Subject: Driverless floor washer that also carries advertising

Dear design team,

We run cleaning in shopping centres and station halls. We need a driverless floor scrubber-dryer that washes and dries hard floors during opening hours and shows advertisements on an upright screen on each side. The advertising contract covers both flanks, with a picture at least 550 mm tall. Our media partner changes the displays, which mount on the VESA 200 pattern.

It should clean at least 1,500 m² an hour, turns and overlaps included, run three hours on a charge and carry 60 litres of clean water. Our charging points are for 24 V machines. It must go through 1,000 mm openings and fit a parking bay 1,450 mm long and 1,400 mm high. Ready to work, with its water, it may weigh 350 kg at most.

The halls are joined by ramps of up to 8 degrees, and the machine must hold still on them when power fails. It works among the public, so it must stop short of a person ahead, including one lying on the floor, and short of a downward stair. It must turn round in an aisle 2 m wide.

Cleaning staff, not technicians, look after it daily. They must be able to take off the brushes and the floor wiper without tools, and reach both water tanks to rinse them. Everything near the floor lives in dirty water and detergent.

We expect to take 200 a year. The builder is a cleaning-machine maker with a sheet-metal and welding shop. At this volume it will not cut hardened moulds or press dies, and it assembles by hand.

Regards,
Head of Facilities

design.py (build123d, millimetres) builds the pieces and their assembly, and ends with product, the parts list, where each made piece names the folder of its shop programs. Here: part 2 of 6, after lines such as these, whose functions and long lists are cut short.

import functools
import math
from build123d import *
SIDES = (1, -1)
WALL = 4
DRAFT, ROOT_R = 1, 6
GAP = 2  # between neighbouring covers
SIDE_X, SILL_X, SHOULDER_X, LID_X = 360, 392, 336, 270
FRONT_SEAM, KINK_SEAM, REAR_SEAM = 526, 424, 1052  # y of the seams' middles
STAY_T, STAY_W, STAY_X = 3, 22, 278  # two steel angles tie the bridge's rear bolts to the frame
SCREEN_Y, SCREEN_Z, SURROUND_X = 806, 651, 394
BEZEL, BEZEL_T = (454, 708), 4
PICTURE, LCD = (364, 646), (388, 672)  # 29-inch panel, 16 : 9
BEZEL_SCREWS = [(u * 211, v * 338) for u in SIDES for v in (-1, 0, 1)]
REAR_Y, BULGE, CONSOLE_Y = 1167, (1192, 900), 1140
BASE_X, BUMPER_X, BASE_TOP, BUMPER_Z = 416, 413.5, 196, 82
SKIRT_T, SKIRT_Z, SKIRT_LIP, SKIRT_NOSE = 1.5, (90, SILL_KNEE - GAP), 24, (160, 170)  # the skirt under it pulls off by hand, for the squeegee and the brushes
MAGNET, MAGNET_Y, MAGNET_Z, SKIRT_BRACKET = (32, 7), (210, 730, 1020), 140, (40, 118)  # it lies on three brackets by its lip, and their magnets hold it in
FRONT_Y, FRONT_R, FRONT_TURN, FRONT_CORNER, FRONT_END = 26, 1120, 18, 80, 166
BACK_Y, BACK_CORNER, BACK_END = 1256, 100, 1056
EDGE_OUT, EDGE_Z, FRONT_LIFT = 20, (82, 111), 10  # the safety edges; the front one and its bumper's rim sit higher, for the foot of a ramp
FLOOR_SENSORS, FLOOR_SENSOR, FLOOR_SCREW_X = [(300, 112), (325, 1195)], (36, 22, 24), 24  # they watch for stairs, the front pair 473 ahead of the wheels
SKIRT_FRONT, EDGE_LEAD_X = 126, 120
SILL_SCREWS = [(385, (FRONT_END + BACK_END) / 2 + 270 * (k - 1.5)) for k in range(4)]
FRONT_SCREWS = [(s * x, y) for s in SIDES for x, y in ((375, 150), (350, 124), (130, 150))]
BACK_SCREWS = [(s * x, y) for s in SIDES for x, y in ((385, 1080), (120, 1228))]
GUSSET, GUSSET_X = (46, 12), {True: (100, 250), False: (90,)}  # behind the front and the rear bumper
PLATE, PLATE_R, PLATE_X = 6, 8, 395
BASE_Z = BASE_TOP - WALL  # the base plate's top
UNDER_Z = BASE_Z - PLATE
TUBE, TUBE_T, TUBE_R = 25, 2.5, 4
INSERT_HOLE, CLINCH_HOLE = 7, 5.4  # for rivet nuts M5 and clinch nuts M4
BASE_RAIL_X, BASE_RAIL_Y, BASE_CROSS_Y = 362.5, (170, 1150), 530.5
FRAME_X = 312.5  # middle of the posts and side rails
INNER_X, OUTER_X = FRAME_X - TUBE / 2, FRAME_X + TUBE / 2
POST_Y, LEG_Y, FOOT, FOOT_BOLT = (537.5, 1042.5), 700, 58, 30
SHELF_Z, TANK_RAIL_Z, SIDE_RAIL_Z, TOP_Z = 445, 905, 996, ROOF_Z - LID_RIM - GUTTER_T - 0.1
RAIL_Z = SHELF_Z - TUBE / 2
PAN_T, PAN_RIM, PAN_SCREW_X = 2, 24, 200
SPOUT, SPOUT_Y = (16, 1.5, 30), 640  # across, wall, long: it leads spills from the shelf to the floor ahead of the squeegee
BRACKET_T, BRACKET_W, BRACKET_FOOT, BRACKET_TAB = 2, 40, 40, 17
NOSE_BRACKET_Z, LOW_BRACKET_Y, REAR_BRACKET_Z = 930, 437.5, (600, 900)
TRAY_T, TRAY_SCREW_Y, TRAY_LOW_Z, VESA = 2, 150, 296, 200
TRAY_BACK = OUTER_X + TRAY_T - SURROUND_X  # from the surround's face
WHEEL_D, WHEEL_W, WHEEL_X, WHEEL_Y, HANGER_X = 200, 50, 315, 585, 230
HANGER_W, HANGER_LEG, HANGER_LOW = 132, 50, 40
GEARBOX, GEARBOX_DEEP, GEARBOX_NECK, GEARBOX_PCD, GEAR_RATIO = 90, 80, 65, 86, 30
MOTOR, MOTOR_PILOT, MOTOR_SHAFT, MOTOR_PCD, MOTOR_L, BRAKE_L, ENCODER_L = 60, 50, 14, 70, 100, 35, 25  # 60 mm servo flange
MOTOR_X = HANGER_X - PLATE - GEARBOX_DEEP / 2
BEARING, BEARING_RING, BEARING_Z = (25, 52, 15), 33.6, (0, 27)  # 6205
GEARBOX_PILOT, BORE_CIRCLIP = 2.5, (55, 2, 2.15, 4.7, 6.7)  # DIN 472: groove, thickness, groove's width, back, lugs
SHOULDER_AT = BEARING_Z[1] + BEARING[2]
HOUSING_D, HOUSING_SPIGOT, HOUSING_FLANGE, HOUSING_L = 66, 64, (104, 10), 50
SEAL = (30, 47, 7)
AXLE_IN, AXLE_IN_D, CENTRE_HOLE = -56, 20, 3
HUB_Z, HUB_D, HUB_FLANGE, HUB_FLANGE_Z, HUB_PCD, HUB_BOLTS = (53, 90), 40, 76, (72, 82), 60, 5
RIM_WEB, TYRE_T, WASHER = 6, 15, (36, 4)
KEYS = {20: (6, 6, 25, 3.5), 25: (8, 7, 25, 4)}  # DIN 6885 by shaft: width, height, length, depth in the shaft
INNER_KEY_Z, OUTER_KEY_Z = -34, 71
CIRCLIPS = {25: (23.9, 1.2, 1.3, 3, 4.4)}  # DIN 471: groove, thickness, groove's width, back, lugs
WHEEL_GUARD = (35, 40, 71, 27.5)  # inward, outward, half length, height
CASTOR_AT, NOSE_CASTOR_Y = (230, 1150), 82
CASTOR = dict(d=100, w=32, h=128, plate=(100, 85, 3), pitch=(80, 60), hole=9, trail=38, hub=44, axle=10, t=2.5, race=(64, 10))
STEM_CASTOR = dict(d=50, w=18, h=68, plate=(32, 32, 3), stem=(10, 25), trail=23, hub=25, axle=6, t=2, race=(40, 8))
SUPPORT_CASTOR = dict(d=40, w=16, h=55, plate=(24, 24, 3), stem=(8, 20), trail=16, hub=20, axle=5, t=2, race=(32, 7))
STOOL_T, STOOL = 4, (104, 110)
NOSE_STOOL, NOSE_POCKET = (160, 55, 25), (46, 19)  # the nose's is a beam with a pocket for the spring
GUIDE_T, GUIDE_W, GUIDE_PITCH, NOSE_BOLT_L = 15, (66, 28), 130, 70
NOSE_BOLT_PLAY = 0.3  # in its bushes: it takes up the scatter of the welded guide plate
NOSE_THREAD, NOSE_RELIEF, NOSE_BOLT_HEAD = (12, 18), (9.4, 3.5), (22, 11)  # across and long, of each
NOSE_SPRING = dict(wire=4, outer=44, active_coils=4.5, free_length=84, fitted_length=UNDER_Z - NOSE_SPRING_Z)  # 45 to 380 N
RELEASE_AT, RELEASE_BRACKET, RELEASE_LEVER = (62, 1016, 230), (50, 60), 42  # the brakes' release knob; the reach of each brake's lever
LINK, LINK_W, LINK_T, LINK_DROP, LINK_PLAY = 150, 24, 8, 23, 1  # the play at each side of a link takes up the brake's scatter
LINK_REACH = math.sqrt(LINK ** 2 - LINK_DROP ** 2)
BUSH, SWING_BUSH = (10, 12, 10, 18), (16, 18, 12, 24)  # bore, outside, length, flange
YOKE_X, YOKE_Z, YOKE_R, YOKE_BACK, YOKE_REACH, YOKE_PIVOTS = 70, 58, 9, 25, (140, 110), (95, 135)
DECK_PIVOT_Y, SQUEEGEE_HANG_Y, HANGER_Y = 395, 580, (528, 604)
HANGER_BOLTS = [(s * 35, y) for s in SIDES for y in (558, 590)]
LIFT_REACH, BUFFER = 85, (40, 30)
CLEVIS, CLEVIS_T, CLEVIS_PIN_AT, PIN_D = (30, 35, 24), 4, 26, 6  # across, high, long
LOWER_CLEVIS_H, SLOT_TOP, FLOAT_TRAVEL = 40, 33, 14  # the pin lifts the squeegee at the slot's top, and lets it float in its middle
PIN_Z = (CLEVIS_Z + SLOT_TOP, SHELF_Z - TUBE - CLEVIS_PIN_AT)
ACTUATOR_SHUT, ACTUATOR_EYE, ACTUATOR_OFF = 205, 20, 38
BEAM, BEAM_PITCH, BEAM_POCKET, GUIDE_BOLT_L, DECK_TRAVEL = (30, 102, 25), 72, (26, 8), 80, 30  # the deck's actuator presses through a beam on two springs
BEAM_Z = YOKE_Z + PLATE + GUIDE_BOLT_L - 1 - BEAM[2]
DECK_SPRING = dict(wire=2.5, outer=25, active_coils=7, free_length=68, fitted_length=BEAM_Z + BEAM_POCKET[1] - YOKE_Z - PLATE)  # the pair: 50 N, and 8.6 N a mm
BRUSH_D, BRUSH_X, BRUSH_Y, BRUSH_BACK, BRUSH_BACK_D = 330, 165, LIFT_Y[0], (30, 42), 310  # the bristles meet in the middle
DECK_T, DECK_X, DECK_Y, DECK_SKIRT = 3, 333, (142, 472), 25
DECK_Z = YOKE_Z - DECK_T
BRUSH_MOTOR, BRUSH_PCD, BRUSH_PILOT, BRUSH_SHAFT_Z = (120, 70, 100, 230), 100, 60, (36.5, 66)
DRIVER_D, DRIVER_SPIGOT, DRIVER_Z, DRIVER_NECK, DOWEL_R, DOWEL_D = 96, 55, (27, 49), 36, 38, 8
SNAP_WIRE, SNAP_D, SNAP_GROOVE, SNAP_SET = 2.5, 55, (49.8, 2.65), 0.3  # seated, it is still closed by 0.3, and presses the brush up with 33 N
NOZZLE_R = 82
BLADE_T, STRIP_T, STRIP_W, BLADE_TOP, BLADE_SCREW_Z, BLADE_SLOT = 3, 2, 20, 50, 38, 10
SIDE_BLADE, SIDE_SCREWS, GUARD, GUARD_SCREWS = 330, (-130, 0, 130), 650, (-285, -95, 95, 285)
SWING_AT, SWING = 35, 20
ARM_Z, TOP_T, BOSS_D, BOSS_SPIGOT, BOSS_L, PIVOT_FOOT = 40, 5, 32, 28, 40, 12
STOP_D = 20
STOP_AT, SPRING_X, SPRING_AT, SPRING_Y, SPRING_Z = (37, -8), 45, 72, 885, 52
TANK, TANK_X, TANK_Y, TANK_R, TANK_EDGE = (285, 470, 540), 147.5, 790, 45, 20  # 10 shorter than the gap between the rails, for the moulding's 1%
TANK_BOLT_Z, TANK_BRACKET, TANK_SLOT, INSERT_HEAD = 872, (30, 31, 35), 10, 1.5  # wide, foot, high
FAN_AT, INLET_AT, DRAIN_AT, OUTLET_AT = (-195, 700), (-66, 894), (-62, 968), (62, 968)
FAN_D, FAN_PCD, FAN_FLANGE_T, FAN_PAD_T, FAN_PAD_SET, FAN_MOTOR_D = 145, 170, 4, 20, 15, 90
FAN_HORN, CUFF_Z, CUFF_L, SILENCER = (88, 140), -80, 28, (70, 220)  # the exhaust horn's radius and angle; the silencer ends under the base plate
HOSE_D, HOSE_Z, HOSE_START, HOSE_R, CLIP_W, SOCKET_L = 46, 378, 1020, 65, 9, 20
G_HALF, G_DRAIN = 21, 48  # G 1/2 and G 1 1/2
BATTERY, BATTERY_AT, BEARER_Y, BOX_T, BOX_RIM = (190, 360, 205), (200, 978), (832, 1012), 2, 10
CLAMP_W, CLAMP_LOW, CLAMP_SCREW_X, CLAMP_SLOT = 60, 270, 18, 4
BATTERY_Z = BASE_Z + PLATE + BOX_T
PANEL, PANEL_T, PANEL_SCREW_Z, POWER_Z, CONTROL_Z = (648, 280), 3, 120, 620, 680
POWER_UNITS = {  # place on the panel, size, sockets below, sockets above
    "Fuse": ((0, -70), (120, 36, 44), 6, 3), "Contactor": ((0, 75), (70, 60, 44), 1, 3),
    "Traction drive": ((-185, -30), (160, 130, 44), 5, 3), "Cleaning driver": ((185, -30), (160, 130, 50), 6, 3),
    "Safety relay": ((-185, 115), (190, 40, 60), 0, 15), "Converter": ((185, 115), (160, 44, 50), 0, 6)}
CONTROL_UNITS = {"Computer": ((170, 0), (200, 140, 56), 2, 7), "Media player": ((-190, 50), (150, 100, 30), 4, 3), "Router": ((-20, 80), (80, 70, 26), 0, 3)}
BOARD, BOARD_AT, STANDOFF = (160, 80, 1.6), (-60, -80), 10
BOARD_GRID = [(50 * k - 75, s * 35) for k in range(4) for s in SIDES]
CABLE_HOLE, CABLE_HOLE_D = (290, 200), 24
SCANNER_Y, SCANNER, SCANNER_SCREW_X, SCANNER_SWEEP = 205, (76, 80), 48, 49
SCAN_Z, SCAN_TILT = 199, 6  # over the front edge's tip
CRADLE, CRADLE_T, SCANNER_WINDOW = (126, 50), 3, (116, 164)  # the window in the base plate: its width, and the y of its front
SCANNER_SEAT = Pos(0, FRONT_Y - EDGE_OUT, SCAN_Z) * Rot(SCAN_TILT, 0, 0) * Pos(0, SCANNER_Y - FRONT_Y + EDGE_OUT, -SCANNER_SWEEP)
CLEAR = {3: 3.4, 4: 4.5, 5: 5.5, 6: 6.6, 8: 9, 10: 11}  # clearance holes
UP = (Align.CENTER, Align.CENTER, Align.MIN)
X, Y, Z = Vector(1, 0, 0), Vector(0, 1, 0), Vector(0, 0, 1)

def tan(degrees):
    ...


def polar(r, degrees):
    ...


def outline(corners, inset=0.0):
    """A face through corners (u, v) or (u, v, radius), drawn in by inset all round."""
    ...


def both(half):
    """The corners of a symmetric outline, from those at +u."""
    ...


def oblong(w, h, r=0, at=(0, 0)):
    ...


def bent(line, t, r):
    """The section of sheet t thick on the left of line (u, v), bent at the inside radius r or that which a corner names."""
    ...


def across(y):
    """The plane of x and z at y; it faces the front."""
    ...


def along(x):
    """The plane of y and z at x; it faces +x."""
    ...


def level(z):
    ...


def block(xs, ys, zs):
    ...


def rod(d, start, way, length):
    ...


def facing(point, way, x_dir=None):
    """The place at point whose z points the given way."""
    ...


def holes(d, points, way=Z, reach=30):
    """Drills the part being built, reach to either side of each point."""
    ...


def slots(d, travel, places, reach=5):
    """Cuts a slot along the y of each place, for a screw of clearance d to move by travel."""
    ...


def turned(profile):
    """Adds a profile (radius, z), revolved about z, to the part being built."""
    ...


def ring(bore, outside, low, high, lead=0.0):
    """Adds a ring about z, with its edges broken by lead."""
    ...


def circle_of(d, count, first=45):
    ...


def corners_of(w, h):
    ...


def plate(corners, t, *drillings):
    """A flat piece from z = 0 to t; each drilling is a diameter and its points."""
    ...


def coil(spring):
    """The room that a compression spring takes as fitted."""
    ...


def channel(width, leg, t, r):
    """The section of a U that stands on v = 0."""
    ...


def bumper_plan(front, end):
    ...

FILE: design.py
@functools.cache
def make_left_skirt():
    (low, top), (tip, root), lip = SKIRT_Z, SKIRT_NOSE, FRONT_END + GAP
    with BuildPart() as skirt:
        extrude(across(SKIRT_FRONT) * bent([(BASE_X, low), (BASE_X, top), (BASE_X - SKIRT_LIP, top)], SKIRT_T, SKIRT_T), amount=SKIRT_FRONT - BACK_END + GAP)
        extrude(along(BASE_X - 60) * outline([(SKIRT_FRONT, tip), (lip, root), (lip, top), (SKIRT_FRONT, top)]), amount=70, mode=Mode.SUBTRACT)
    return skirt.part


def make_right_skirt():
    return make_left_skirt().mirror(Plane.YZ)


MAGNET_X, MAGNET_SINK = BASE_X - SKIRT_T - MAGNET[1], 0.4  # its back; the screw's head lies so far under its face


def make_skirt_bracket():
    """Welded to a base rail: the skirt's lip lies on its top, and its leg bears a magnet."""
    (width, low), top = SKIRT_BRACKET, SKIRT_Z[1] - SKIRT_T
    with BuildPart() as bracket:
        extrude(across(0) * bent([(MAGNET_X, low), (MAGNET_X, top), (BASE_RAIL_X + TUBE / 2, top)], STOOL_T, STOOL_T), amount=width / 2, both=True)
        holes(5, [(MAGNET_X, 0, MAGNET_Z)], X, STOOL_T + 1)
    return bracket.part


def make_skirt_magnet():
    d, high = MAGNET
    with BuildPart() as magnet:
        Cylinder(d / 2, high, align=UP)
        chamfer(magnet.edges().filter_by(GeomType.CIRCLE), 0.5)
        with Locations((0, 0, high)):
            CounterSinkHole(CLEAR[5] / 2, HEADS["ISO10642"][5][0] / 2 + MAGNET_SINK, counter_sink_angle=90)
    return magnet.part


# ======== Frames ========
def box_tube(length, *drillings):
    """Square tube along z; each drilling is a diameter, its way through both walls, and its stations."""
    with BuildPart() as tube:
        with BuildSketch():
            RectangleRounded(TUBE, TUBE, TUBE_R)
            RectangleRounded(TUBE - 2 * TUBE_T, TUBE - 2 * TUBE_T, TUBE_R - TUBE_T, mode=Mode.SUBTRACT)
        extrude(amount=length)
        for d, way, stations in drillings:
            holes(d, [(0, 0, z) for z in stations], way, TUBE)
    return tube.part


FEET = [(s, y) for s in SIDES for y in (BRUSH_Y, LEG_Y, POST_Y[1])]
CLAMP_SCREWS = [s * BATTERY_AT[0] + u * CLAMP_SCREW_X for s in SIDES for u in SIDES]
FLOOR_SCREWS = [(s * x + u * FLOOR_SCREW_X, y) for x, y in FLOOR_SENSORS for s in SIDES for u in SIDES]
EXHAUST_AT = tuple(c + offset for c, offset in zip(FAN_AT, polar(*FAN_HORN)))
TRAY_SCREWS = [*((SCREEN_Y + u * TRAY_SCREW_Y, SIDE_RAIL_Z) for u in SIDES), (LEG_Y, TRAY_LOW_Z)]  # above and below the screen, so that it comes off with its tray
PAN_SCREWS = [(s * PAN_SCREW_X, y) for s in SIDES for y in POST_Y]
FAN_HOLES = circle_of(FAN_PCD, 3, 90)
FAN_STUDS = [(FAN_AT[0] + u, FAN_AT[1] + v) for u, v in FAN_HOLES]
SHELF_RAIL_Y = BRUSH_Y - TUBE / 2


def make_base_plate():
    inset, slot, throat = BUMPER_X - PLATE_X, YOKE_X + 24, YOKE_X + 10
    with BuildPart() as base:
        with BuildSketch(level(UNDER_Z)):
            add(outline(bumper_plan(True, 700), inset))
            add(outline(bumper_plan(False, 600), inset))
            well, front = SCANNER_WINDOW[0] / 2, SCANNER_WINDOW[1]
            windows = [both([(well, front, 12), (well, BRUSH_Y - 67, 4), (232, BRUSH_Y - 67, 20), (232, BRUSH_Y + 102, 20), (slot, BRUSH_Y + 102, 8), (slot, HANGER_Y[0] - 2, 4)]),
                       both([(slot, HANGER_Y[1] + 2, 4), (slot, 790, 8), (throat, 810, 8), (throat, 950, 20)]),
                       oblong(280, 170, 20, (0, 1115)), oblong(150, 130, 20, (-FAN_AT[0], FAN_AT[1] + 25))]
            for s in SIDES:
                windows += [oblong(WHEEL_W + 15, 120, 6, (s * (WHEEL_X + 2), WHEEL_Y)), oblong(MOTOR + 10, MOTOR + 16, 6, (s * MOTOR_X, WHEEL_Y)),
                            oblong(STOOL[0] - 22, STOOL[1] - 6, 8, (s * CASTOR_AT[0], CASTOR_AT[1])), oblong(160, 130, 20, (s * BATTERY_AT[0], sum(BEARER_Y) / 2))]
            add([outline(w) for w in windows], mode=Mode.SUBTRACT)
        extrude(amount=PLATE)
        for d, points in ((5, [*FRONT_SCREWS, *BACK_SCREWS, *((s * x, y) for s in SIDES for x, y in SILL_SCREWS)]), (CLEAR[8], HANGER_BOLTS),
                          (6, [(s * (FRAME_X + FOOT_BOLT), y) for s, y in FEET]), (4, FLOOR_SCREWS),
                          (14, [(s * GUIDE_PITCH / 2, NOSE_CASTOR_Y) for s in SIDES]), (SILENCER[0] + 6, [EXHAUST_AT]), (CABLE_HOLE_D, [(s * CABLE_HOLE[0], CABLE_HOLE[1]) for s in SIDES])):
            holes(d, [(x, y, BASE_Z) for x, y in points])
    return base.part


def make_base_rail():
    return box_tube(BASE_RAIL_Y[1] - BASE_RAIL_Y[0])


def make_cross_rail():
    """One drilling serves all nine: for the shelf, the tanks' brackets, the batteries' clamps and the bridge's stays."""
    return box_tube(2 * INNER_X, (INSERT_HOLE, Y, [INNER_X + s * PAN_SCREW_X for s in SIDES]), (INSERT_HOLE, X, [INNER_X + x for x in CLAMP_SCREWS]),
                    (CLEAR[6], X, [INNER_X + s * STAY_X for s in SIDES]))


def make_leg():
    foot = BASE_Z + PLATE
    return box_tube(SHELF_Z - TUBE - foot, (INSERT_HOLE, X, [TRAY_LOW_Z - foot]))


def make_rear_post():
    foot = BASE_Z + PLATE
    return box_tube(TOP_Z - foot, (INSERT_HOLE, X, [z - foot for z in REAR_BRACKET_Z]), (INSERT_HOLE, Y, [POWER_Z + s * PANEL_SCREW_Z - foot for s in SIDES]))


def make_front_post():
    return box_tube(TOP_Z - SHELF_Z, (INSERT_HOLE, X, [NOSE_BRACKET_Z - SHELF_Z]), (INSERT_HOLE, Y, [CONTROL_Z + s * PANEL_SCREW_Z - SHELF_Z for s in SIDES]))


def make_shelf_rail():
    return box_tube(POST_Y[1] - TUBE / 2 - SHELF_RAIL_Y, (INSERT_HOLE, X, [LOW_BRACKET_Y - SHELF_RAIL_Y]))


def make_side_rail():
    return box_tube(POST_Y[1] - POST_Y[0] - TUBE, (INSERT_HOLE, X, [SCREEN_Y + s * TRAY_SCREW_Y - POST_Y[0] - TUBE / 2 for s in SIDES]))


def make_foot():
    return plate(oblong(FOOT, TUBE, 3, ((FOOT - TUBE) / 2, 0)), PLATE, (CLEAR[6] + 0.4, [(FOOT_BOLT, 0)]), (8, [(0, 0)]))  # the second hole vents the tube


def make_wheel_hanger():
    with BuildPart() as hanger:
        extrude(along(HANGER_LOW - WHEEL_D / 2) * Rot(0, 0, 180) * channel(HANGER_W, HANGER_LEG, PLATE, PLATE_R), amount=UNDER_Z - HANGER_LOW)
        holes(HOUSING_SPIGOT + 0.3, [(0, 0, 0)])
        holes(CLEAR[8], [(*p, 0) for p in circle_of(GEARBOX_PCD, 4)])
    return hanger.part


def make_wheel_guard():
    """Keeps fingers from the tyre where it rises through the base plate."""
    inward, outward, half, high = WHEEL_GUARD
    with BuildPart() as guard:
        extrude(along(-inward) * Pos(0, high) * Rot(0, 0, 180) * channel(2 * half, high, BOX_T, BOX_T), amount=inward + outward - 4 * BOX_T)
        extrude(across(0) * bent([(outward, 0), (outward, high), (0, high)], BOX_T, BOX_T), amount=half - 4 * BOX_T, both=True)
    return guard.part


def make_gusset():
    """Takes a knock from a bumper's wall into the base plate; u runs inward."""
    return plate([(0, BUMPER_Z + FRONT_LIFT, 3), (GUSSET[1], BUMPER_Z + FRONT_LIFT, 3), (GUSSET[0], UNDER_Z), (0, UNDER_Z)], PLATE)


def make_link_hanger():
    """A U like the yokes, drilled in line after bending; it takes its links on the bench, and is then bolted under the base plate."""
    (front, rear), low = HANGER_Y, YOKE_PIVOTS[0] + LINK_DROP - 18
    with BuildPart() as hanger:
        extrude(across(rear) * Pos(0, UNDER_Z) * Rot(0, 0, 180) * channel(2 * YOKE_X, UNDER_Z - low, PLATE, YOKE_R), amount=rear - front)
        extrude(along(0) * outline([(front, low, 12), (rear, low, 12), (rear, BASE_Z), (front, BASE_Z)]), amount=YOKE_X, both=True, mode=Mode.INTERSECT)
        holes(8.1, [(0, y, z + LINK_DROP) for y in (DECK_PIVOT_Y + LINK_REACH, SQUEEGEE_HANG_Y) for z in YOKE_PIVOTS], X, YOKE_X + 1)
        holes(8, [(x, y, UNDER_Z) for x, y in HANGER_BOLTS], reach=PLATE + 1)
    return hanger.part


def make_castor_stool():
    with BuildPart() as stool:
        extrude(across(0) * channel(STOOL[0], UNDER_Z - CASTOR["h"], STOOL_T, STOOL_T), amount=STOOL[1] / 2, both=True)
        holes(CLEAR[8], [(*p, 0) for p in corners_of(*CASTOR["pitch"][::-1])])
    return stool.part


def make_nose_stool():
    """It bears the nose castor and the spring's lower end, and slides on two bolts."""
    with BuildPart() as stool:
        Box(*NOSE_STOOL, align=UP)
        holes(SWING_BUSH[1], [(s * GUIDE_PITCH / 2, 0, 0) for s in SIDES])
        holes(CLEAR[10], [(0, 0, 0)])
        add(rod(NOSE_POCKET[0], Z * NOSE_STOOL[2], -Z, NOSE_POCKET[1]), mode=Mode.SUBTRACT)
    return stool.part


def make_castor_guide():
    """Welded under the base plate, it takes the two bolts and centres the spring's upper end."""
    (wide, narrow), end = GUIDE_W, NOSE_STOOL[0] / 2
    corners = both([(18, -wide / 2, 20), (end, -narrow / 2, 8), (end, narrow / 2, 8), (18, wide / 2, 20)])
    return plate(corners, GUIDE_T, (NOSE_POCKET[0], [(0, 0)]), (NOSE_THREAD[0], [(s * GUIDE_PITCH / 2, 0) for s in SIDES]))


def make_scanner_cradle():
    """The scanner stands on z = 0; the cheeks, welded under the base plate, are cut to its lean."""
    (width, length), rise = CRADLE, (UNDER_Z - SCANNER_SEAT.position.Z) / polar(1, SCAN_TILT)[0]
    cheek = [(-length, -CRADLE_T - 1), (length, -CRADLE_T - 1), *((v, rise - v * tan(SCAN_TILT)) for v in (length, -length))]
    with BuildPart() as cradle:
        extrude(across(0) * Pos(0, -CRADLE_T) * channel(width, 2 * rise, CRADLE_T, CRADLE_T), amount=length / 2, both=True)
        extrude(along(0) * outline(cheek), amount=width, both=True, mode=Mode.INTERSECT)
        holes(4, [(s * SCANNER_SCREW_X, 0, 0) for s in SIDES], reach=CRADLE_T + 1)
    return cradle.part


def make_nose_spring():
    return coil(NOSE_SPRING)


def make_release_bracket():
    w, h = RELEASE_BRACKET
    return plate(both([(w / 2, BASE_Z), (w / 2, BASE_Z + h, 10)]), STOOL_T, (PANEL_THREAD + 0.5, [(0, RELEASE_AT[2])]))


def make_bearer():
    return plate(oblong(BATTERY[0] + 30, TUBE, 3), PLATE)


def make_battery_tray():
    w, l = (size + 2 * BOX_T + 1.6 for size in BATTERY[:2])
    bolt_y = CASTOR_AT[1] - CASTOR["pitch"][0] / 2 - BATTERY_AT[1]
    bolt_x = sorted({s * (CASTOR_AT[0] - BATTERY_AT[0] + u * CASTOR["pitch"][1] / 2) for s in SIDES for u in SIDES})
    with BuildPart() as tray:
        extrude(across(0) * channel(w, BOX_RIM + BOX_T, BOX_T, BOX_T), amount=l / 2 - 4 * BOX_T, both=True)
        extrude(along(0) * channel(l, BOX_RIM + BOX_T, BOX_T, BOX_T), amount=w / 2 - 4 * BOX_T, both=True)
        holes(20, [(0, s * 40 + sum(BEARER_Y) / 2 - BATTERY_AT[1], 0) for s in SIDES])  # drains
        holes(20, [(x, bolt_y, 0) for x in bolt_x])  # the front castor bolts and their driver go through, on either side
    return tray.part


def make_clamp_bar():
    """Screwed to the rail under the shelf's rear end, it holds a battery down and forward; its tail is the door's stop."""
    rail, top, back = POST_Y[1] + TUBE / 2, BATTERY_Z + BATTERY[2], REAR_Y - WALL - STOOL_T
    with BuildPart() as bar:
        extrude(along(0) * bent([(rail, SHELF_Z - 1), (rail, top), (back, top), (back, CLAMP_LOW)], STOOL_T, STOOL_T), amount=CLAMP_W / 2, both=True)
        slots(CLEAR[5], CLAMP_SLOT, [facing((s * CLAMP_SCREW_X, rail, RAIL_Z), Y, X) for s in SIDES])
        holes(5, [(0, back, HOSE_Z)], Y, 5)  # for the drain valve's clip
    return bar.part


def make_shelf():
    """A tray under both tanks."""
    w, l, relief = 2 * INNER_X - 4, POST_Y[1] - POST_Y[0] + TUBE, 2 * PAN_T + 1  # the corners are filled with sealant
    with BuildPart() as shelf:
        extrude(across(TANK_Y) * Pos(0, SHELF_Z) * channel(w, PAN_RIM, PAN_T, PAN_T), amount=l / 2 - relief, both=True)
        extrude(along(0) * Pos(TANK_Y, SHELF_Z) * channel(l, PAN_RIM, PAN_T, PAN_T), amount=w / 2 - relief, both=True)
        for d, points in ((CLEAR[5], PAN_SCREWS), (6, FAN_STUDS), (G_DRAIN + 2, [FAN_AT, INLET_AT, DRAIN_AT]), (G_HALF + 2, [OUTLET_AT]), (SPOUT[0] - 2 * SPOUT[1], [(0, SPOUT_Y)])):
            holes(d, [(x, y, SHELF_Z) for x, y in points], reach=5)
    return shelf.part


def make_spout():
    with BuildPart() as spout:
        ring(SPOUT[0] - 2 * SPOUT[1], SPOUT[0], 0, SPOUT[2])
    return spout.part


def make_tank_bracket():
    """Its foot lies under a rail, its back on a tank's rivet nut; both are slotted for the moulding's scatter."""
    width, foot, high = TANK_BRACKET
    back = TANK_Y - TANK[1] / 2 - INSERT_HEAD - POST_Y[0]
    with BuildPart() as bracket:
        extrude(along(0) * bent([(back - foot, 0), (back, 0), (back, high)], BRACKET_T, BRACKET_T), amount=width / 2, both=True)
        slots(CLEAR[5], TANK_SLOT, [Location()])
        slots(CLEAR[6], TANK_SLOT, [facing((0, back, TANK_RAIL_Z - TUBE / 2 - TANK_BOLT_Z), Y, X)])
    return bracket.part


def cover_bracket(screw_y):
    """A Z whose tab is screwed to the frame at the origin, and whose foot is bonded to a cover's drafted flank."""
    flank = lambda v: SIDE_X - WALL - OUTER_X - (FRONT_SEAM - screw_y - v) * tan(DRAFT)
    web, end = -BRACKET_TAB, -BRACKET_TAB - BRACKET_FOOT
    with BuildPart() as bracket:
        extrude(bent([(0, 12), (0, web), (flank(web) - BRACKET_T, web), (flank(end) - BRACKET_T, end)], BRACKET_T, BRACKET_T), amount=BRACKET_W / 2, both=True)
        holes(CLEAR[5], [(0, 0, 0)], X, 5)
    return bracket.part


def make_cover_bracket():
    return cover_bracket(POST_Y[0])


def make_low_bracket():
    return cover_bracket(LOW_BRACKET_Y)


def make_screen_tray():
    side, lip, face = LCD[0] / 2 + 2, BEZEL[0] / 2 - 5, -WALL
    line = [(lip, face), (side, face), (side, TRAY_BACK)]
    with BuildPart() as tray:
        extrude(across(0) * bent([*line, *((-u, v) for u, v in line[::-1])], TRAY_T, TRAY_T), amount=BEZEL[1] / 2 - 7, both=True)
        extrude(level(TRAY_BACK) * outline(oblong(2 * TRAY_SCREW_Y + 30, 2 * (SCREEN_Z - TRAY_LOW_Z) + 20, 6)), amount=-TRAY_T)
        holes(CLINCH_HOLE, [(u, v, face) for u, v in BEZEL_SCREWS], reach=5)
        holes(CLEAR[6], [(*p, TRAY_BACK) for p in corners_of(VESA, VESA)])  # VESA 200
        holes(CLEAR[5], [(u * (y - SCREEN_Y), z - SCREEN_Z, TRAY_BACK) for u in SIDES for y, z in TRAY_SCREWS[1:]])
        for v in (-190, 0, 200):
            extrude(level(TRAY_BACK) * outline(oblong(240, 130, 15, (0, v))), amount=5, both=True, mode=Mode.SUBTRACT)
    return tray.part


def unit_screws(units):
    return [(u + s * (size[0] / 2 + 6), v) for (u, v), size, *_ in units.values() for s in SIDES]


BOARD_POSTS = [(BOARD_AT[0] + u, BOARD_AT[1] + v) for u, v in BOARD_GRID]
PANEL_SCREWS = corners_of(2 * FRAME_X, 2 * PANEL_SCREW_Z)


def make_power_panel():
    return plate(oblong(*PANEL, 6), PANEL_T, (CLEAR[5], PANEL_SCREWS), (CLINCH_HOLE, unit_screws(POWER_UNITS)))


def make_control_panel():
    return plate(oblong(*PANEL, 6), PANEL_T, (CLEAR[5], PANEL_SCREWS), (CLINCH_HOLE, unit_screws(CONTROL_UNITS)), (4.2, BOARD_POSTS))


def make_io_board():
    return plate(oblong(*BOARD[:2]), BOARD[2], (3.2, BOARD_GRID))


# ======== Wheel units ========
def key_place(shaft, z):
    """The floor of a key's seat, on the +x side of a shaft."""
    return facing((shaft / 2 - KEYS[shaft][3], 0, z), X, Z)


def keyseat(shaft, z):
    w, h, length, _ = KEYS[shaft]
    return Solid.extrude(key_place(shaft, z) * outline(oblong(length + 0.2, w, w / 2)), X * h)


def parallel_key(shaft):
    w, h, length, _ = KEYS[shaft]
    with BuildPart() as key:
        with BuildSketch():
            SlotOverall(length, w)
        extrude(amount=h)
        chamfer(key.edges().filter_by(Axis.Z, reverse=True), 0.3)
    return key.part


def keyway(shaft, low, high):
    """Cuts a hub's keyway."""
    w, h, _, deep = KEYS[shaft]
    add(block((0, shaft / 2 - deep + h + 0.3), (-w / 2 - 0.01, w / 2 + 0.01), (low, high)), mode=Mode.SUBTRACT)


def make_bearing_housing():
    bore, seal, body, spigot, flange, c = BEARING[1] / 2, SEAL[1] / 2, HOUSING_D / 2, HOUSING_SPIGOT / 2, HOUSING_FLANGE[0] / 2, 0.5
    groove, _, slot, *_ = BORE_CIRCLIP
    with BuildPart() as housing:
        turned([(bore + c, 0.2 - PLATE), (spigot - c, 0.2 - PLATE), (spigot, 0.2 + c - PLATE), (spigot, 0), (flange - c, 0), (flange, c), (flange, HOUSING_FLANGE[1] - c),
                (flange - c, HOUSING_FLANGE[1]), (body, HOUSING_FLANGE[1], 1.2), (body, HOUSING_L - c), (body - c, HOUSING_L), (seal + c, HOUSING_L), (seal, HOUSING_L - c),
                (seal, SHOULDER_AT), (bore, SHOULDER_AT), (bore, 0.2 + c - PLATE)])
        add(rod(groove, Z * BEARING_Z[0], -Z, slot), mode=Mode.SUBTRACT)
        holes(CLEAR[8], [(*p, 0) for p in circle_of(GEARBOX_PCD, 4)])
    return housing.part

def make_axle():
    r, small, collar, end, c = BEARING[0] / 2, AXLE_IN_D / 2 - 0.01, SEAL[0] / 2, HUB_Z[1] - 0.5, 0.8
    groove, _, slot, *_ = CIRCLIPS[BEARING[0]]
    with BuildPart() as axle:
        turned([(0, AXLE_IN), (small - c, AXLE_IN), (small, AXLE_IN + c), (small, -PLATE - 0.8), (r - 0.5, -PLATE - 0.8), (r, -PLATE - 0.3), (r, BEARING_Z[0] - slot),
                (groove / 2, BEARING_Z[0] - slot), (groove / 2, BEARING_Z[0]), (r, BEARING_Z[0]), (r, SHOULDER_AT), (collar, SHOULDER_AT), (collar, HUB_Z[0] - 2),
                (collar - 0.8, HUB_Z[0]), (r - 0.015, HUB_Z[0]), (r - 0.015, end - c), (r - c, end), (0, end)])
        add([keyseat(AXLE_IN_D, INNER_KEY_Z), keyseat(BEARING[0], OUTER_KEY_Z), rod(8, Z * end, -Z, 20)], mode=Mode.SUBTRACT)
        with Locations((0, 0, AXLE_IN)):
            Cone(CENTRE_HOLE * tan(30), 0, CENTRE_HOLE, align=UP, mode=Mode.SUBTRACT)
    return axle.part


def make_inner_spacer():
    with BuildPart() as spacer:
        ring(BEARING[0] + 0.1, 31, BEARING_Z[0] + BEARING[2], BEARING_Z[1], 0.3)
    return spacer.part


def make_outer_spacer():
    with BuildPart() as spacer:
        ring(46, BEARING[1] - 0.1, BEARING_Z[0] + BEARING[2], BEARING_Z[1], 0.3)
    return spacer.part


def make_wheel_hub():
    bore, barrel, flange, (low, high), (back, face), c = BEARING[0] / 2, HUB_D / 2, HUB_FLANGE / 2, HUB_Z, HUB_FLANGE_Z, 0.5
    with BuildPart() as hub:
        turned([(bore + c, low), (barrel - c, low), (barrel, low + c), (barrel, back, 1.2), (flange - c, back), (flange, back + c), (flange, face - c), (flange - c, face),
                (barrel, face), (barrel, high - c), (barrel - c, high), (bore + c, high), (bore, high - c), (bore, low + c)])
        keyway(BEARING[0], low, high)
        holes(8, [(*p, face) for p in circle_of(HUB_PCD, HUB_BOLTS, 0)])
    return hub.part


def make_end_washer():
    with BuildPart() as washer:
        ring(8.4, WASHER[0], 0, WASHER[1])
    return washer.part


def make_tyre():
    low, high, r = WHEEL_X - HANGER_X - WHEEL_W / 2, WHEEL_X - HANGER_X + WHEEL_W / 2, WHEEL_D / 2
    with BuildPart() as tyre:
        turned([(r - TYRE_T, low), (r, low, 7), (r, high, 7), (r - TYRE_T, high)])
    return tyre.part


def make_rim():
    low, high, r, web = WHEEL_X - HANGER_X - WHEEL_W / 2, WHEEL_X - HANGER_X + WHEEL_W / 2, WHEEL_D / 2 - TYRE_T, HUB_FLANGE_Z[1]
    with BuildPart() as rim:
        turned([(HUB_D / 2 + 0.05, web), (r - 5, web, 5), (r - 4, low), (r, low), (r, high), (r - 4, high), (r - 5, web + RIM_WEB, 5), (HUB_D / 2 + 0.05, web + RIM_WEB)])
        holes(CLEAR[8], [(*p, web) for p in circle_of(HUB_PCD, HUB_BOLTS, 0)])
        holes(24, [(*p, web) for p in circle_of(116, HUB_BOLTS, 36)])
    return rim.part


def make_inner_ring():
    with BuildPart() as inner:
        ring(BEARING[0], BEARING_RING, 0, BEARING[2], 0.3)
    return inner.part


def make_outer_ring():
    with BuildPart() as outer:
        ring(BEARING_RING + 0.1, BEARING[1], 0, BEARING[2], 0.3)
    return outer.part


def make_shaft_seal():
    lip, out, w = SEAL[0] / 2, SEAL[1] / 2, SEAL[2]
    with BuildPart() as seal:
        turned([(lip + 1.5, 0), (out, 0), (out, w - 0.7), (out - 0.3, w), (out - 1.8, w), (out - 1.8, 1.8), (lip + 3, 1.8), (lip + 3, w - 1), (lip + 1, w - 1), (lip, w - 2.2), (lip, w - 2.6), (lip + 1.5, 2)])
    return seal.part


def circlip(shaft):
    groove, t, _, back, lug = CIRCLIPS[shaft]
    with BuildPart() as clip:
        with BuildSketch():
            with Locations((0, 0.2 * back)):
                Circle(groove / 2 + 0.8 * back)
            with Locations((0, -groove / 2)):
                Rectangle(2 * lug + 3, 2 * lug)
            Circle(groove / 2 + lug, mode=Mode.INTERSECT)
            Circle(groove / 2, mode=Mode.SUBTRACT)
            Rectangle(lug - 0.5, groove, align=(Align.CENTER, Align.MAX), mode=Mode.SUBTRACT)
            with Locations(*((s * (lug - 0.5), 0.4 - groove / 2 - lug / 2) for s in SIDES)):
                Circle(1, mode=Mode.SUBTRACT)
        extrude(amount=t)
    return clip.part


def make_axle_circlip():
    return circlip(BEARING[0])


def make_housing_circlip():
    groove, t, _, back, lug = BORE_CIRCLIP
    with BuildPart() as clip:
        with BuildSketch():
            Circle(groove / 2)
            with Locations((0, -0.25 * back)):
                Circle(groove / 2 - 0.75 * back, mode=Mode.SUBTRACT)
            with Locations((0, 0.7 * lug - groove / 2)):
                Rectangle(3 * lug, 0.8 * lug)
            with Locations((0, -groove / 2)):
                Rectangle(lug, 3 * lug, mode=Mode.SUBTRACT)
            with Locations(*((s * lug, 0.7 * lug - groove / 2) for s in SIDES)):
                Circle(1.25, mode=Mode.SUBTRACT)
        extrude(amount=t)
    return clip.part


def make_small_key():
    return parallel_key(AXLE_IN_D)


def make_large_key():
    return parallel_key(BEARING[0])


MOTOR_SEAT = facing((GEARBOX_NECK, 0, -PLATE - GEARBOX_DEEP / 2), X, Y)  # in the wheel unit
SLEEVE_D, PINION_D, PINION_Z = 35, 24, (-47.2, -4)


def make_gearbox():
    with BuildPart() as case:
        extrude(level(-PLATE) * outline(oblong(GEARBOX, GEARBOX, 8)), amount=-GEARBOX_DEEP)
        extrude(MOTOR_SEAT * outline(oblong(MOTOR, MOTOR, 4)), amount=GEARBOX / 2 - GEARBOX_NECK)
        ring(40, BEARING[1] - 0.04, -PLATE, GEARBOX_PILOT - PLATE)
        add([rod(SLEEVE_D + 0.1, -Z * PLATE, -Z, GEARBOX_DEEP - 5), *(rod(8, (*p, -PLATE), -Z, 18) for p in circle_of(GEARBOX_PCD, 4))], mode=Mode.SUBTRACT)
        add([MOTOR_SEAT * cut for cut in (rod(MOTOR_PILOT, (0, 0, 0), -Z, 3.5), rod(PINION_D + 0.1, (0, 0, 0), -Z, GEARBOX_NECK),
                                          *(rod(5, (*p, 0), -Z, 12) for p in circle_of(MOTOR_PCD, 4)))], mode=Mode.SUBTRACT)
    return case.part


def make_gearbox_output():
    with BuildPart() as sleeve:
        ring(AXLE_IN_D, SLEEVE_D, 5.1 - PLATE - GEARBOX_DEEP, -PLATE - 1)
        keyway(AXLE_IN_D, AXLE_IN, 0)
    return sleeve.part


def make_gearbox_input():
    with BuildPart() as pinion:
        turned([(0, PINION_Z[0]), (PINION_D / 2, PINION_Z[0]), (PINION_D / 2, PINION_Z[1]), (MOTOR_SHAFT / 2, PINION_Z[1]), (MOTOR_SHAFT / 2, -30), (0, -30)])
    return pinion.part


def socket_at(point, way, d=16, length=12):
    """Adds a round socket, with the plug of its lead in it."""
    add([rod(d, point, way, length / 3), rod(d - 3, point, way, length)])


def make_drive_motor():
    with BuildPart() as motor:
        extrude(outline(oblong(MOTOR, MOTOR, 4)), amount=MOTOR_L)
        ring(30, MOTOR_PILOT - 0.04, -3, 0)
        add([rod(16, (*p, 8), Z, MOTOR_L) for p in circle_of(MOTOR_PCD + 4, 4)], mode=Mode.SUBTRACT)
        holes(CLEAR[5], [(*p, 0) for p in circle_of(MOTOR_PCD, 4)], reach=9)
        add([rod(MOTOR_SHAFT + 0.1, (0, 0, 0), Z, MOTOR_L), rod(31, Z * 19.9, Z, 65.2)], mode=Mode.SUBTRACT)
        socket_at((0, MOTOR / 2, MOTOR_L - 10), Y, 18)
    return motor.part


def make_motor_rotor():
    with BuildPart() as rotor:
        turned([(0, -30), (MOTOR_SHAFT / 2 - 0.5, -30), (MOTOR_SHAFT / 2, -29.5), (MOTOR_SHAFT / 2, 20), (15, 20), (15, 85), (MOTOR_SHAFT / 2, 85),
                (MOTOR_SHAFT / 2, MOTOR_L + BRAKE_L + 12), (0, MOTOR_L + BRAKE_L + 12)])
    return rotor.part


def make_brake():
    with BuildPart() as brake:
        ring(MOTOR_SHAFT + 0.4, MOTOR - 4, MOTOR_L, MOTOR_L + BRAKE_L, 0.8)
        add([block((-4, 4), (-RELEASE_LEVER - 4, -20), (MOTOR_L + z, MOTOR_L + z + 3)) for z in (2, 24)])  # the stop of the release cable's sheath, and its lever
        holes(2, [(0, -RELEASE_LEVER, MOTOR_L)])
    return brake.part


def make_brake_release():
    with BuildPart() as knob:
        panel_device([(14.75, 0), (14.75, 8, 1.2), (6, 8), (6, 24), (20, 24, 3), (20, 38, 6), (0, 38)])
        add(rod(PANEL_THREAD - 2, -Z * 13, -Z, 30))
    return knob.part


def make_encoder():
    low = MOTOR_L + BRAKE_L
    with BuildPart() as encoder:
        turned([(0, low + 13), (MOTOR_SHAFT / 2 + 0.2, low + 13), (MOTOR_SHAFT / 2 + 0.2, low), (24, low), (24, low + ENCODER_L, 3), (0, low + ENCODER_L)])
        socket_at((0, 22, low + ENCODER_L / 2), Y, 14, 16)
    return encoder.part


def castor_plate(c):
    (length, width, t), (race, high), pin = c["plate"], c["race"], c["axle"] / 2 + 1
    floor = t + high + c["t"] + 0.2
    with BuildPart() as top:
        if "stem" in c:
            hexagon(width, 0, -t)
            add(rod(c["stem"][0], (0, 0, 0), Z, c["stem"][1]))
        else:
            extrude(outline(oblong(length, width, 2.5 * t)), amount=-t)
            holes(c["hole"], [(*p, 0) for p in corners_of(*c["pitch"])])
        turned([(0, -t), (0.36 * race, -t), (0.46 * race, -t - 0.45 * high), (pin, -t - 0.45 * high), (pin, -floor), (1.6 * pin, -floor), (pin, -floor - 0.5 * pin), (0, -floor - 0.5 * pin)])
    return top.part


def castor_fork(c):
    (race, high), t, axle = c["race"], c["t"], Vector(-c["trail"], 0, c["d"] / 2 - c["h"])
    crown = -c["plate"][2] - high
    with BuildPart() as fork:
        extrude(along(0) * Pos(0, crown) * Rot(0, 0, 180) * channel(c["hub"] + 2 * t, c["h"], t, 1.5 * t), amount=c["d"], both=True)
        with BuildSketch(Plane.XZ):
            with Locations((axle.X, axle.Z)):
                Circle(1.3 * c["axle"])
            with Locations((0, crown - high / 2)):
                Rectangle(race, high)
            make_hull()
        extrude(amount=c["d"], both=True, mode=Mode.INTERSECT)
        turned([(0, crown), (race / 2, crown), (0.46 * race, crown + 0.53 * high), (0, crown + 0.53 * high)])
        holes(c["axle"] + 2.2, [(0, 0, crown)], reach=high)
        add(rod(c["axle"], axle - Y * c["hub"] / 2, Y, c["hub"]))
        for s in SIDES:
            with BuildSketch(Plane(axle + Y * s * (c["hub"] / 2 + t), X, Y * s)):
                RegularPolygon(0.8 * c["axle"], 6, major_radius=False)
            extrude(amount=0.65 * c["axle"])
    return fork.part


def castor_wheel(c):
    """About z."""
    r, w = c["d"] / 2, c["w"] / 2
    half = [(c["axle"] / 2 + 0.05, c["hub"] / 2 - 0.2), (0.9 * c["axle"] + 2, c["hub"] / 2 - 0.2), (0.9 * c["axle"] + 2, 0.4 * w), (0.66 * r, 0.4 * w), (0.72 * r, w), (r, w, 0.32 * w)]
    with BuildPart() as wheel:
        turned([*half, *((p[0], -p[1], *p[2:]) for p in half[::-1])])
    return wheel.part


def make_castor_plate():
    return castor_plate(CASTOR)


def make_castor_fork():
    return castor_fork(CASTOR)


def make_castor_wheel():
    return castor_wheel(CASTOR)


def make_nose_castor_plate():
    return castor_plate(STEM_CASTOR)


def make_nose_castor_fork():
    return castor_fork(STEM_CASTOR)


def make_nose_castor_wheel():
    return castor_wheel(STEM_CASTOR)


def make_support_castor_plate():
    return castor_plate(SUPPORT_CASTOR)


def make_support_castor_fork():
    return castor_fork(SUPPORT_CASTOR)


def make_support_castor_wheel():
    return castor_wheel(SUPPORT_CASTOR)


def make_lift_buffer():
    with BuildPart() as buffer:
        Cylinder(BUFFER[0] / 2, BUFFER[1], align=UP)
        add([rod(8, (0, 0, 0), Z, 10), rod(8, Z * BUFFER[1], -Z, 10)], mode=Mode.SUBTRACT)
    return buffer.part


def make_swing_stop():
    with BuildPart() as stop:
        Cylinder(STOP_D / 2, YOKE_Z + PLATE - ARM_Z, align=UP)
    return stop.part


# ======== Lifts ========
def make_link():
    with BuildPart() as link:
        with BuildSketch():
            SlotCenterToCenter(LINK, LINK_W)
            with GridLocations(LINK, 0, 2, 1):
                Circle(BUSH[1] / 2, mode=Mode.SUBTRACT)
        extrude(amount=LINK_T)
    return link.part


def make_pitch_link():
    """The squeegee's upper links are turnbuckles, which set the pitch of its blades."""
    middle = Z * LINK_T / 2
    with BuildPart() as link:
        with Locations(middle):
            with GridLocations(LINK, 0, 2, 1):
                Cylinder(LINK_W / 2, BUSH[2])
        add(rod(8, middle - X * LINK / 2, X, LINK))
        with BuildSketch(*(Plane(middle + X * u, x_dir=Y, z_dir=X) for u in (-35, 31))):
            RegularPolygon(6.5, 6, major_radius=False)  # lock nuts
        extrude(amount=4)
        with BuildSketch(Plane(middle, x_dir=Y, z_dir=X)):
            RegularPolygon(6, 6, major_radius=False)
        extrude(amount=31, both=True)
        holes(BUSH[0] + 0.04, [(s * LINK / 2, 0, 0) for s in SIDES])
    return link.part


def flanged_bush(bore, outside, length, flange):
    with BuildPart() as bush:
        turned([(bore / 2 + 0.02, 1 - length), (outside / 2 - 0.4, 1 - length), (outside / 2, 1.8 - length), (outside / 2, 0), (flange / 2, 0), (flange / 2, 1),
                (bore / 2 + 0.3, 1), (bore / 2 + 0.02, 0.7)])
    return bush.part


def make_link_bush():
    return flanged_bush(*BUSH)


def make_swing_bush():
    return flanged_bush(*SWING_BUSH)


SHOULDER_L, SHOULDER_NECK = BUSH[2] + 2 * LINK_PLAY, 2.8
SHOULDER_SCREW = (8, 17, 16, 7, 5)  # thread, its length, head across and high, key


def shoulder_screw(length):
    thread, reach, across_head, high, key = SHOULDER_SCREW
    r, t, head, top = BUSH[0] / 2 - 0.01, thread / 2, across_head / 2, length + high
    with BuildPart() as screw:
        turned([(0, -reach), (t - 0.7, -reach), (t, 0.7 - reach), (t, -SHOULDER_NECK), (t - 0.9, -SHOULDER_NECK), (t - 0.9, 0), (r, 0), (r, length),
                (head, length), (head, top - 0.6), (head - 0.6, top), (0, top)])
        hexagon(key, top, -0.6 * high, Mode.SUBTRACT)
    return screw.part


def make_shoulder_screw():
    return shoulder_screw(SHOULDER_L)


def make_guide_bolt():
    return shoulder_screw(GUIDE_BOLT_L)


def make_nose_bolt():
    """A shoulder bolt from hexagon bar, on which the nose castor's beam slides."""
    (thread, reach), (neck, relief), (flats, high) = NOSE_THREAD, NOSE_RELIEF, NOSE_BOLT_HEAD
    r, t, top, c = (SWING_BUSH[0] - NOSE_BOLT_PLAY) / 2, thread / 2, NOSE_BOLT_L + high, 1.2
    with BuildPart() as bolt:
        turned([(0, -reach), (t - c, -reach), (t, c - reach), (t, -relief), (neck / 2, -relief), (neck / 2, 0), (r - 0.3, 0), (r, 0.3), (r, NOSE_BOLT_L),
                (flats, NOSE_BOLT_L), (flats, top - (flats / 2 + 0.5) * tan(30)), (flats / 2 - 0.5, top), (0, top)])
        hexagon(flats, -reach, reach + top, Mode.INTERSECT)
        with Locations((0, 0, -reach)):
            Cone(CENTRE_HOLE * tan(30), 0, CENTRE_HOLE, align=UP, mode=Mode.SUBTRACT)
    return bolt.part


def yoke(far, *drillings):
    """The U that hangs on four links; +y points to its actuator."""
    near, top = -YOKE_BACK, YOKE_PIVOTS[1] - YOKE_Z + 15
    with BuildPart() as u:
        extrude(across(far) * channel(2 * YOKE_X, top, PLATE, YOKE_R), amount=far - near)
        extrude(along(0) * outline([(near, -1), (far, -1), (far, 42, 6), (55, 42, 12), (-near - 5, top, 12), (near, top, 12)]), amount=YOKE_X, both=True, mode=Mode.INTERSECT)
        holes(8.1, [(0, 0, z - YOKE_Z) for z in YOKE_PIVOTS], X, YOKE_X + 1)
        for d, points in drillings:
            holes(d, [(*p, 0) for p in points], reach=PLATE + 1)
    return u.part


def make_deck_yoke():
    return yoke(YOKE_REACH[0], (8.1, [(0, LIFT_REACH + s * BEAM_PITCH / 2) for s in SIDES]))


def make_squeegee_yoke():
    return yoke(YOKE_REACH[1], (8.5, [(0, LIFT_REACH)]), (BOSS_SPIGOT + 0.2, [(0, SWING_AT)]), (STOP_D, [(s * STOP_AT[0], STOP_AT[1]) for s in SIDES]),
                (5, [(s * SPRING_X, SPRING_AT) for s in SIDES]))


def make_spring_beam():
    """It slides on two guide bolts: their heads lift the deck, and the springs under it press the brushes."""
    guides = [(0, s * BEAM_PITCH / 2, 0) for s in SIDES]
    with BuildPart() as beam:
        Box(*BEAM)
        holes(ACTUATOR_EYE + 2, [(0, 0, 0)])
        holes(BUSH[1], guides)
        holes(PIN_D + 0.1, [(0, 0, PIN_Z[0] - BEAM_Z - BEAM[2] / 2)], X)
        add([rod(BEAM_POCKET[0], Vector(p) - Z * BEAM[2] / 2, Z, BEAM_POCKET[1]) for p in guides], mode=Mode.SUBTRACT)
    return beam.part


def make_deck_spring():
    return coil(DECK_SPRING)


def make_spring_sleeve():
    """It centres a spring and ends the beam's travel."""
    with BuildPart() as sleeve:
        ring(BUSH[0] + 0.5, 18, 0, DECK_SPRING["fitted_length"] - DECK_TRAVEL, 0.3)
    return sleeve.part


def clevis_section(high):
    width, _, length = CLEVIS
    return across(length / 2) * outline(both([(width / 2, 0), (width / 2, high), (width / 2 - CLEVIS_T, high), (width / 2 - CLEVIS_T, CLEVIS_T)]))


def clevis_slot():
    return Plane.YZ * Pos(0, SLOT_TOP - FLOAT_TRAVEL / 2) * SlotCenterToCenter(FLOAT_TRAVEL, PIN_D + 0.2, rotation=90, mode=Mode.PRIVATE).face()


def make_upper_clevis():
    with BuildPart() as fork:
        extrude(clevis_section(CLEVIS[1]), amount=CLEVIS[2])
        holes(PIN_D + 0.1, [(0, 0, CLEVIS_PIN_AT)], X)
    return fork.part


def make_lower_clevis():
    slot = clevis_slot()
    with BuildPart() as fork:
        extrude(clevis_section(LOWER_CLEVIS_H), amount=CLEVIS[2])
        extrude(slot, amount=CLEVIS[0], both=True, mode=Mode.SUBTRACT)
        holes(8.5, [(0, 0, 0)], reach=CLEVIS_T + 1)
    return fork.part


PIN_GRIP, PIVOT_GRIP = CLEVIS[0] + 0.3, BOSS_L + 2.2
E_CLIPS = {5: (11, 0.7, 0.8), 12: (23, 1.3, 1.5)}  # DIN 6799 by groove: outside, thickness, groove's width


def make_clevis_pin():
    r, groove, end = PIN_D / 2, -PIN_GRIP - E_CLIPS[5][2], -PIN_GRIP - 3
    with BuildPart() as pin:
        turned([(0, 2.5), (4.5, 2.5), (4.5, 0), (r, 0), (r, -PIN_GRIP), (2.5, -PIN_GRIP), (2.5, groove), (r, groove), (r, end + 0.5), (r - 0.5, end), (0, end)])
    return pin.part


def make_actuator_housing():
    low, gear, top = 14, 44, ACTUATOR_SHUT - 17
    with BuildPart() as housing:
        with BuildSketch(level(low)):
            with Locations((-ACTUATOR_OFF / 2, 0)):
                SlotCenterToCenter(ACTUATOR_OFF, 44)
        extrude(amount=gear - low)
        fillet(housing.edges().filter_by(Axis.Z, reverse=True), 2.5)
        extrude(across(0) * outline([(-10, low), (-10, -10, 9.9), (10, -10, 9.9), (10, low)]), amount=ACTUATOR_EYE / 2, both=True)
        holes(PIN_D + 0.2, [(0, 0, 0)], Y)
        bore = ACTUATOR_EYE / 2 + 0.1
        turned([(bore, gear), (16.5, gear), (16.5, top - 14), (18, top - 14), (18, top), (bore, top)])
        add(rod(34, (-ACTUATOR_OFF, 0, gear), Z, 58))  # motor
        socket_at((-ACTUATOR_OFF - 21, 0, 29), -X, 12)
    return housing.part


def make_actuator_rod():
    with BuildPart() as ram:
        turned([(0, 44), (ACTUATOR_EYE / 2, 44), (ACTUATOR_EYE / 2, ACTUATOR_SHUT + 8), (ACTUATOR_EYE / 2 - 2, ACTUATOR_SHUT + 10), (0, ACTUATOR_SHUT + 10)])
        holes(PIN_D + 0.2, [(0, 0, ACTUATOR_SHUT)], Y)
    return ram.part


# ======== Brush deck ========
DECK_MIDDLE = sum(DECK_Y) / 2


def make_deck():
    drop, relief = YOKE_Z - DECK_SKIRT, 3 * DECK_T + 3
    with BuildPart() as deck:
        extrude(across(DECK_Y[1]) * Pos(0, YOKE_Z) * Rot(0, 0, 180) * channel(2 * DECK_X, drop, DECK_T, 4), amount=DECK_Y[1] - DECK_Y[0] - relief)
        extrude(along(0) * bent([(DECK_MIDDLE, YOKE_Z), (DECK_Y[0], YOKE_Z), (DECK_Y[0], DECK_SKIRT)], DECK_T, 4), amount=DECK_X - relief, both=True)
        for s in SIDES:
            holes(BRUSH_PILOT + 0.3, [(s * BRUSH_X, BRUSH_Y, DECK_Z)], reach=5)
            holes(CLEAR[8], [(s * BRUSH_X + u, BRUSH_Y + v, DECK_Z) for u, v in circle_of(BRUSH_PCD, 4)], reach=5)
            holes(6, [(s * BRUSH_X, BRUSH_Y + NOZZLE_R, DECK_Z)], reach=5)
            holes(5, [(s * DECK_X, DECK_MIDDLE + v, BLADE_SCREW_Z) for v in SIDE_SCREWS], X, 5)
        holes(5, [(u, DECK_Y[0], BLADE_SCREW_Z) for u in GUARD_SCREWS], Y, 5)
        holes(22, [(0, BRUSH_Y + s * BEAM_PITCH / 2, DECK_Z) for s in SIDES], reach=5)  # clear the guide bolts' nuts
    return deck.part


def strip(length, screws):
    """A straight clamp strip; v is the height above the floor."""
    return plate(oblong(length, STRIP_W, 2, (0, BLADE_SCREW_Z)), STRIP_T, (CLEAR[5], [(u, BLADE_SCREW_Z) for u in screws]))


def blade(length, low, screws):
    """Its slots let it be set higher as the brushes wear."""
    with BuildPart() as rubber:
        extrude(outline(oblong(length, BLADE_TOP - low, 2, (0, (low + BLADE_TOP) / 2))), amount=BLADE_T)
        slots(CLEAR[5], BLADE_SLOT, [Pos(u, BLADE_SCREW_Z - BLADE_SLOT / 2) for u in screws])
    return rubber.part


def make_side_blade():
    return blade(SIDE_BLADE, 0, SIDE_SCREWS)


def make_side_strip():
    return strip(SIDE_BLADE - 20, SIDE_SCREWS)


def make_front_guard():
    return blade(GUARD, 4, GUARD_SCREWS)


def make_guard_strip():
    return strip(GUARD - 20, GUARD_SCREWS)


def make_brush_motor():
    gear_d, gear_h, d, h = BRUSH_MOTOR
    with BuildPart() as motor:
        turned([(12.55, DECK_Z), (BRUSH_PILOT / 2, DECK_Z), (BRUSH_PILOT / 2, YOKE_Z), (gear_d / 2, YOKE_Z), (gear_d / 2, YOKE_Z + gear_h, 6), (d / 2, YOKE_Z + gear_h),
                (d / 2, YOKE_Z + h - 30), (d / 2 + 2, YOKE_Z + h - 30), (d / 2 + 2, YOKE_Z + h, 10), (0, YOKE_Z + h), (0, YOKE_Z + 50.1), (18.1, YOKE_Z + 50.1),
                (18.1, YOKE_Z + 29.9), (12.55, YOKE_Z + 29.9)])
        add([rod(DRIVER_NECK + 4, Z * (BRUSH_SHAFT_Z[1] + 1), -Z, 20), *(rod(8, (*p, YOKE_Z), Z, 16) for p in circle_of(BRUSH_PCD, 4))], mode=Mode.SUBTRACT)
        socket_at((0, d / 2, YOKE_Z + h - 20), Y, 18, 14)
    return motor.part


BRUSH_KEY_Z = sum(BRUSH_SHAFT_Z) / 2


def make_brush_shaft():
    (end, shoulder), r = BRUSH_SHAFT_Z, AXLE_IN_D / 2 - 0.01
    with BuildPart() as shaft:
        turned([(0, end), (r - 0.8, end), (r, end + 0.8), (r, shoulder), (12.5, shoulder), (12.5, YOKE_Z + 30), (18, YOKE_Z + 30), (18, YOKE_Z + 50), (0, YOKE_Z + 50)])
        add([keyseat(AXLE_IN_D, BRUSH_KEY_Z), rod(8, Z * end, Z, 19)], mode=Mode.SUBTRACT)
    return shaft.part


def make_brush_hub():
    """Its washer and screw lie in a recess."""
    (groove, slot), (low, top), (back, seat), floor, high = SNAP_GROOVE, DRIVER_Z, BRUSH_BACK, BRUSH_SHAFT_Z[0] - 0.5, BRUSH_SHAFT_Z[1]
    bore, recess, spigot, flange, neck, c = AXLE_IN_D / 2, WASHER[0] / 2 + 1, DRIVER_SPIGOT / 2, DRIVER_D / 2, DRIVER_NECK / 2, 0.5
    with BuildPart() as hub:
        turned([(recess + c, low), (spigot - 1, low), (spigot, low + 1), (spigot, back), (groove / 2, back), (groove / 2, back + slot), (spigot, back + slot), (spigot, seat), (flange - c, seat),
                (flange, seat + c), (flange, top - c), (flange - c, top), (neck, top, 1.2), (neck, high - c), (neck - c, high), (bore + c, high), (bore, high - c), (bore, floor + c),
                (bore + c, floor), (recess, floor), (recess, low + c)])
        keyway(AXLE_IN_D, low, high)
        holes(DOWEL_D, [(*p, seat) for p in circle_of(2 * DOWEL_R, 3, 60)])
    return hub.part
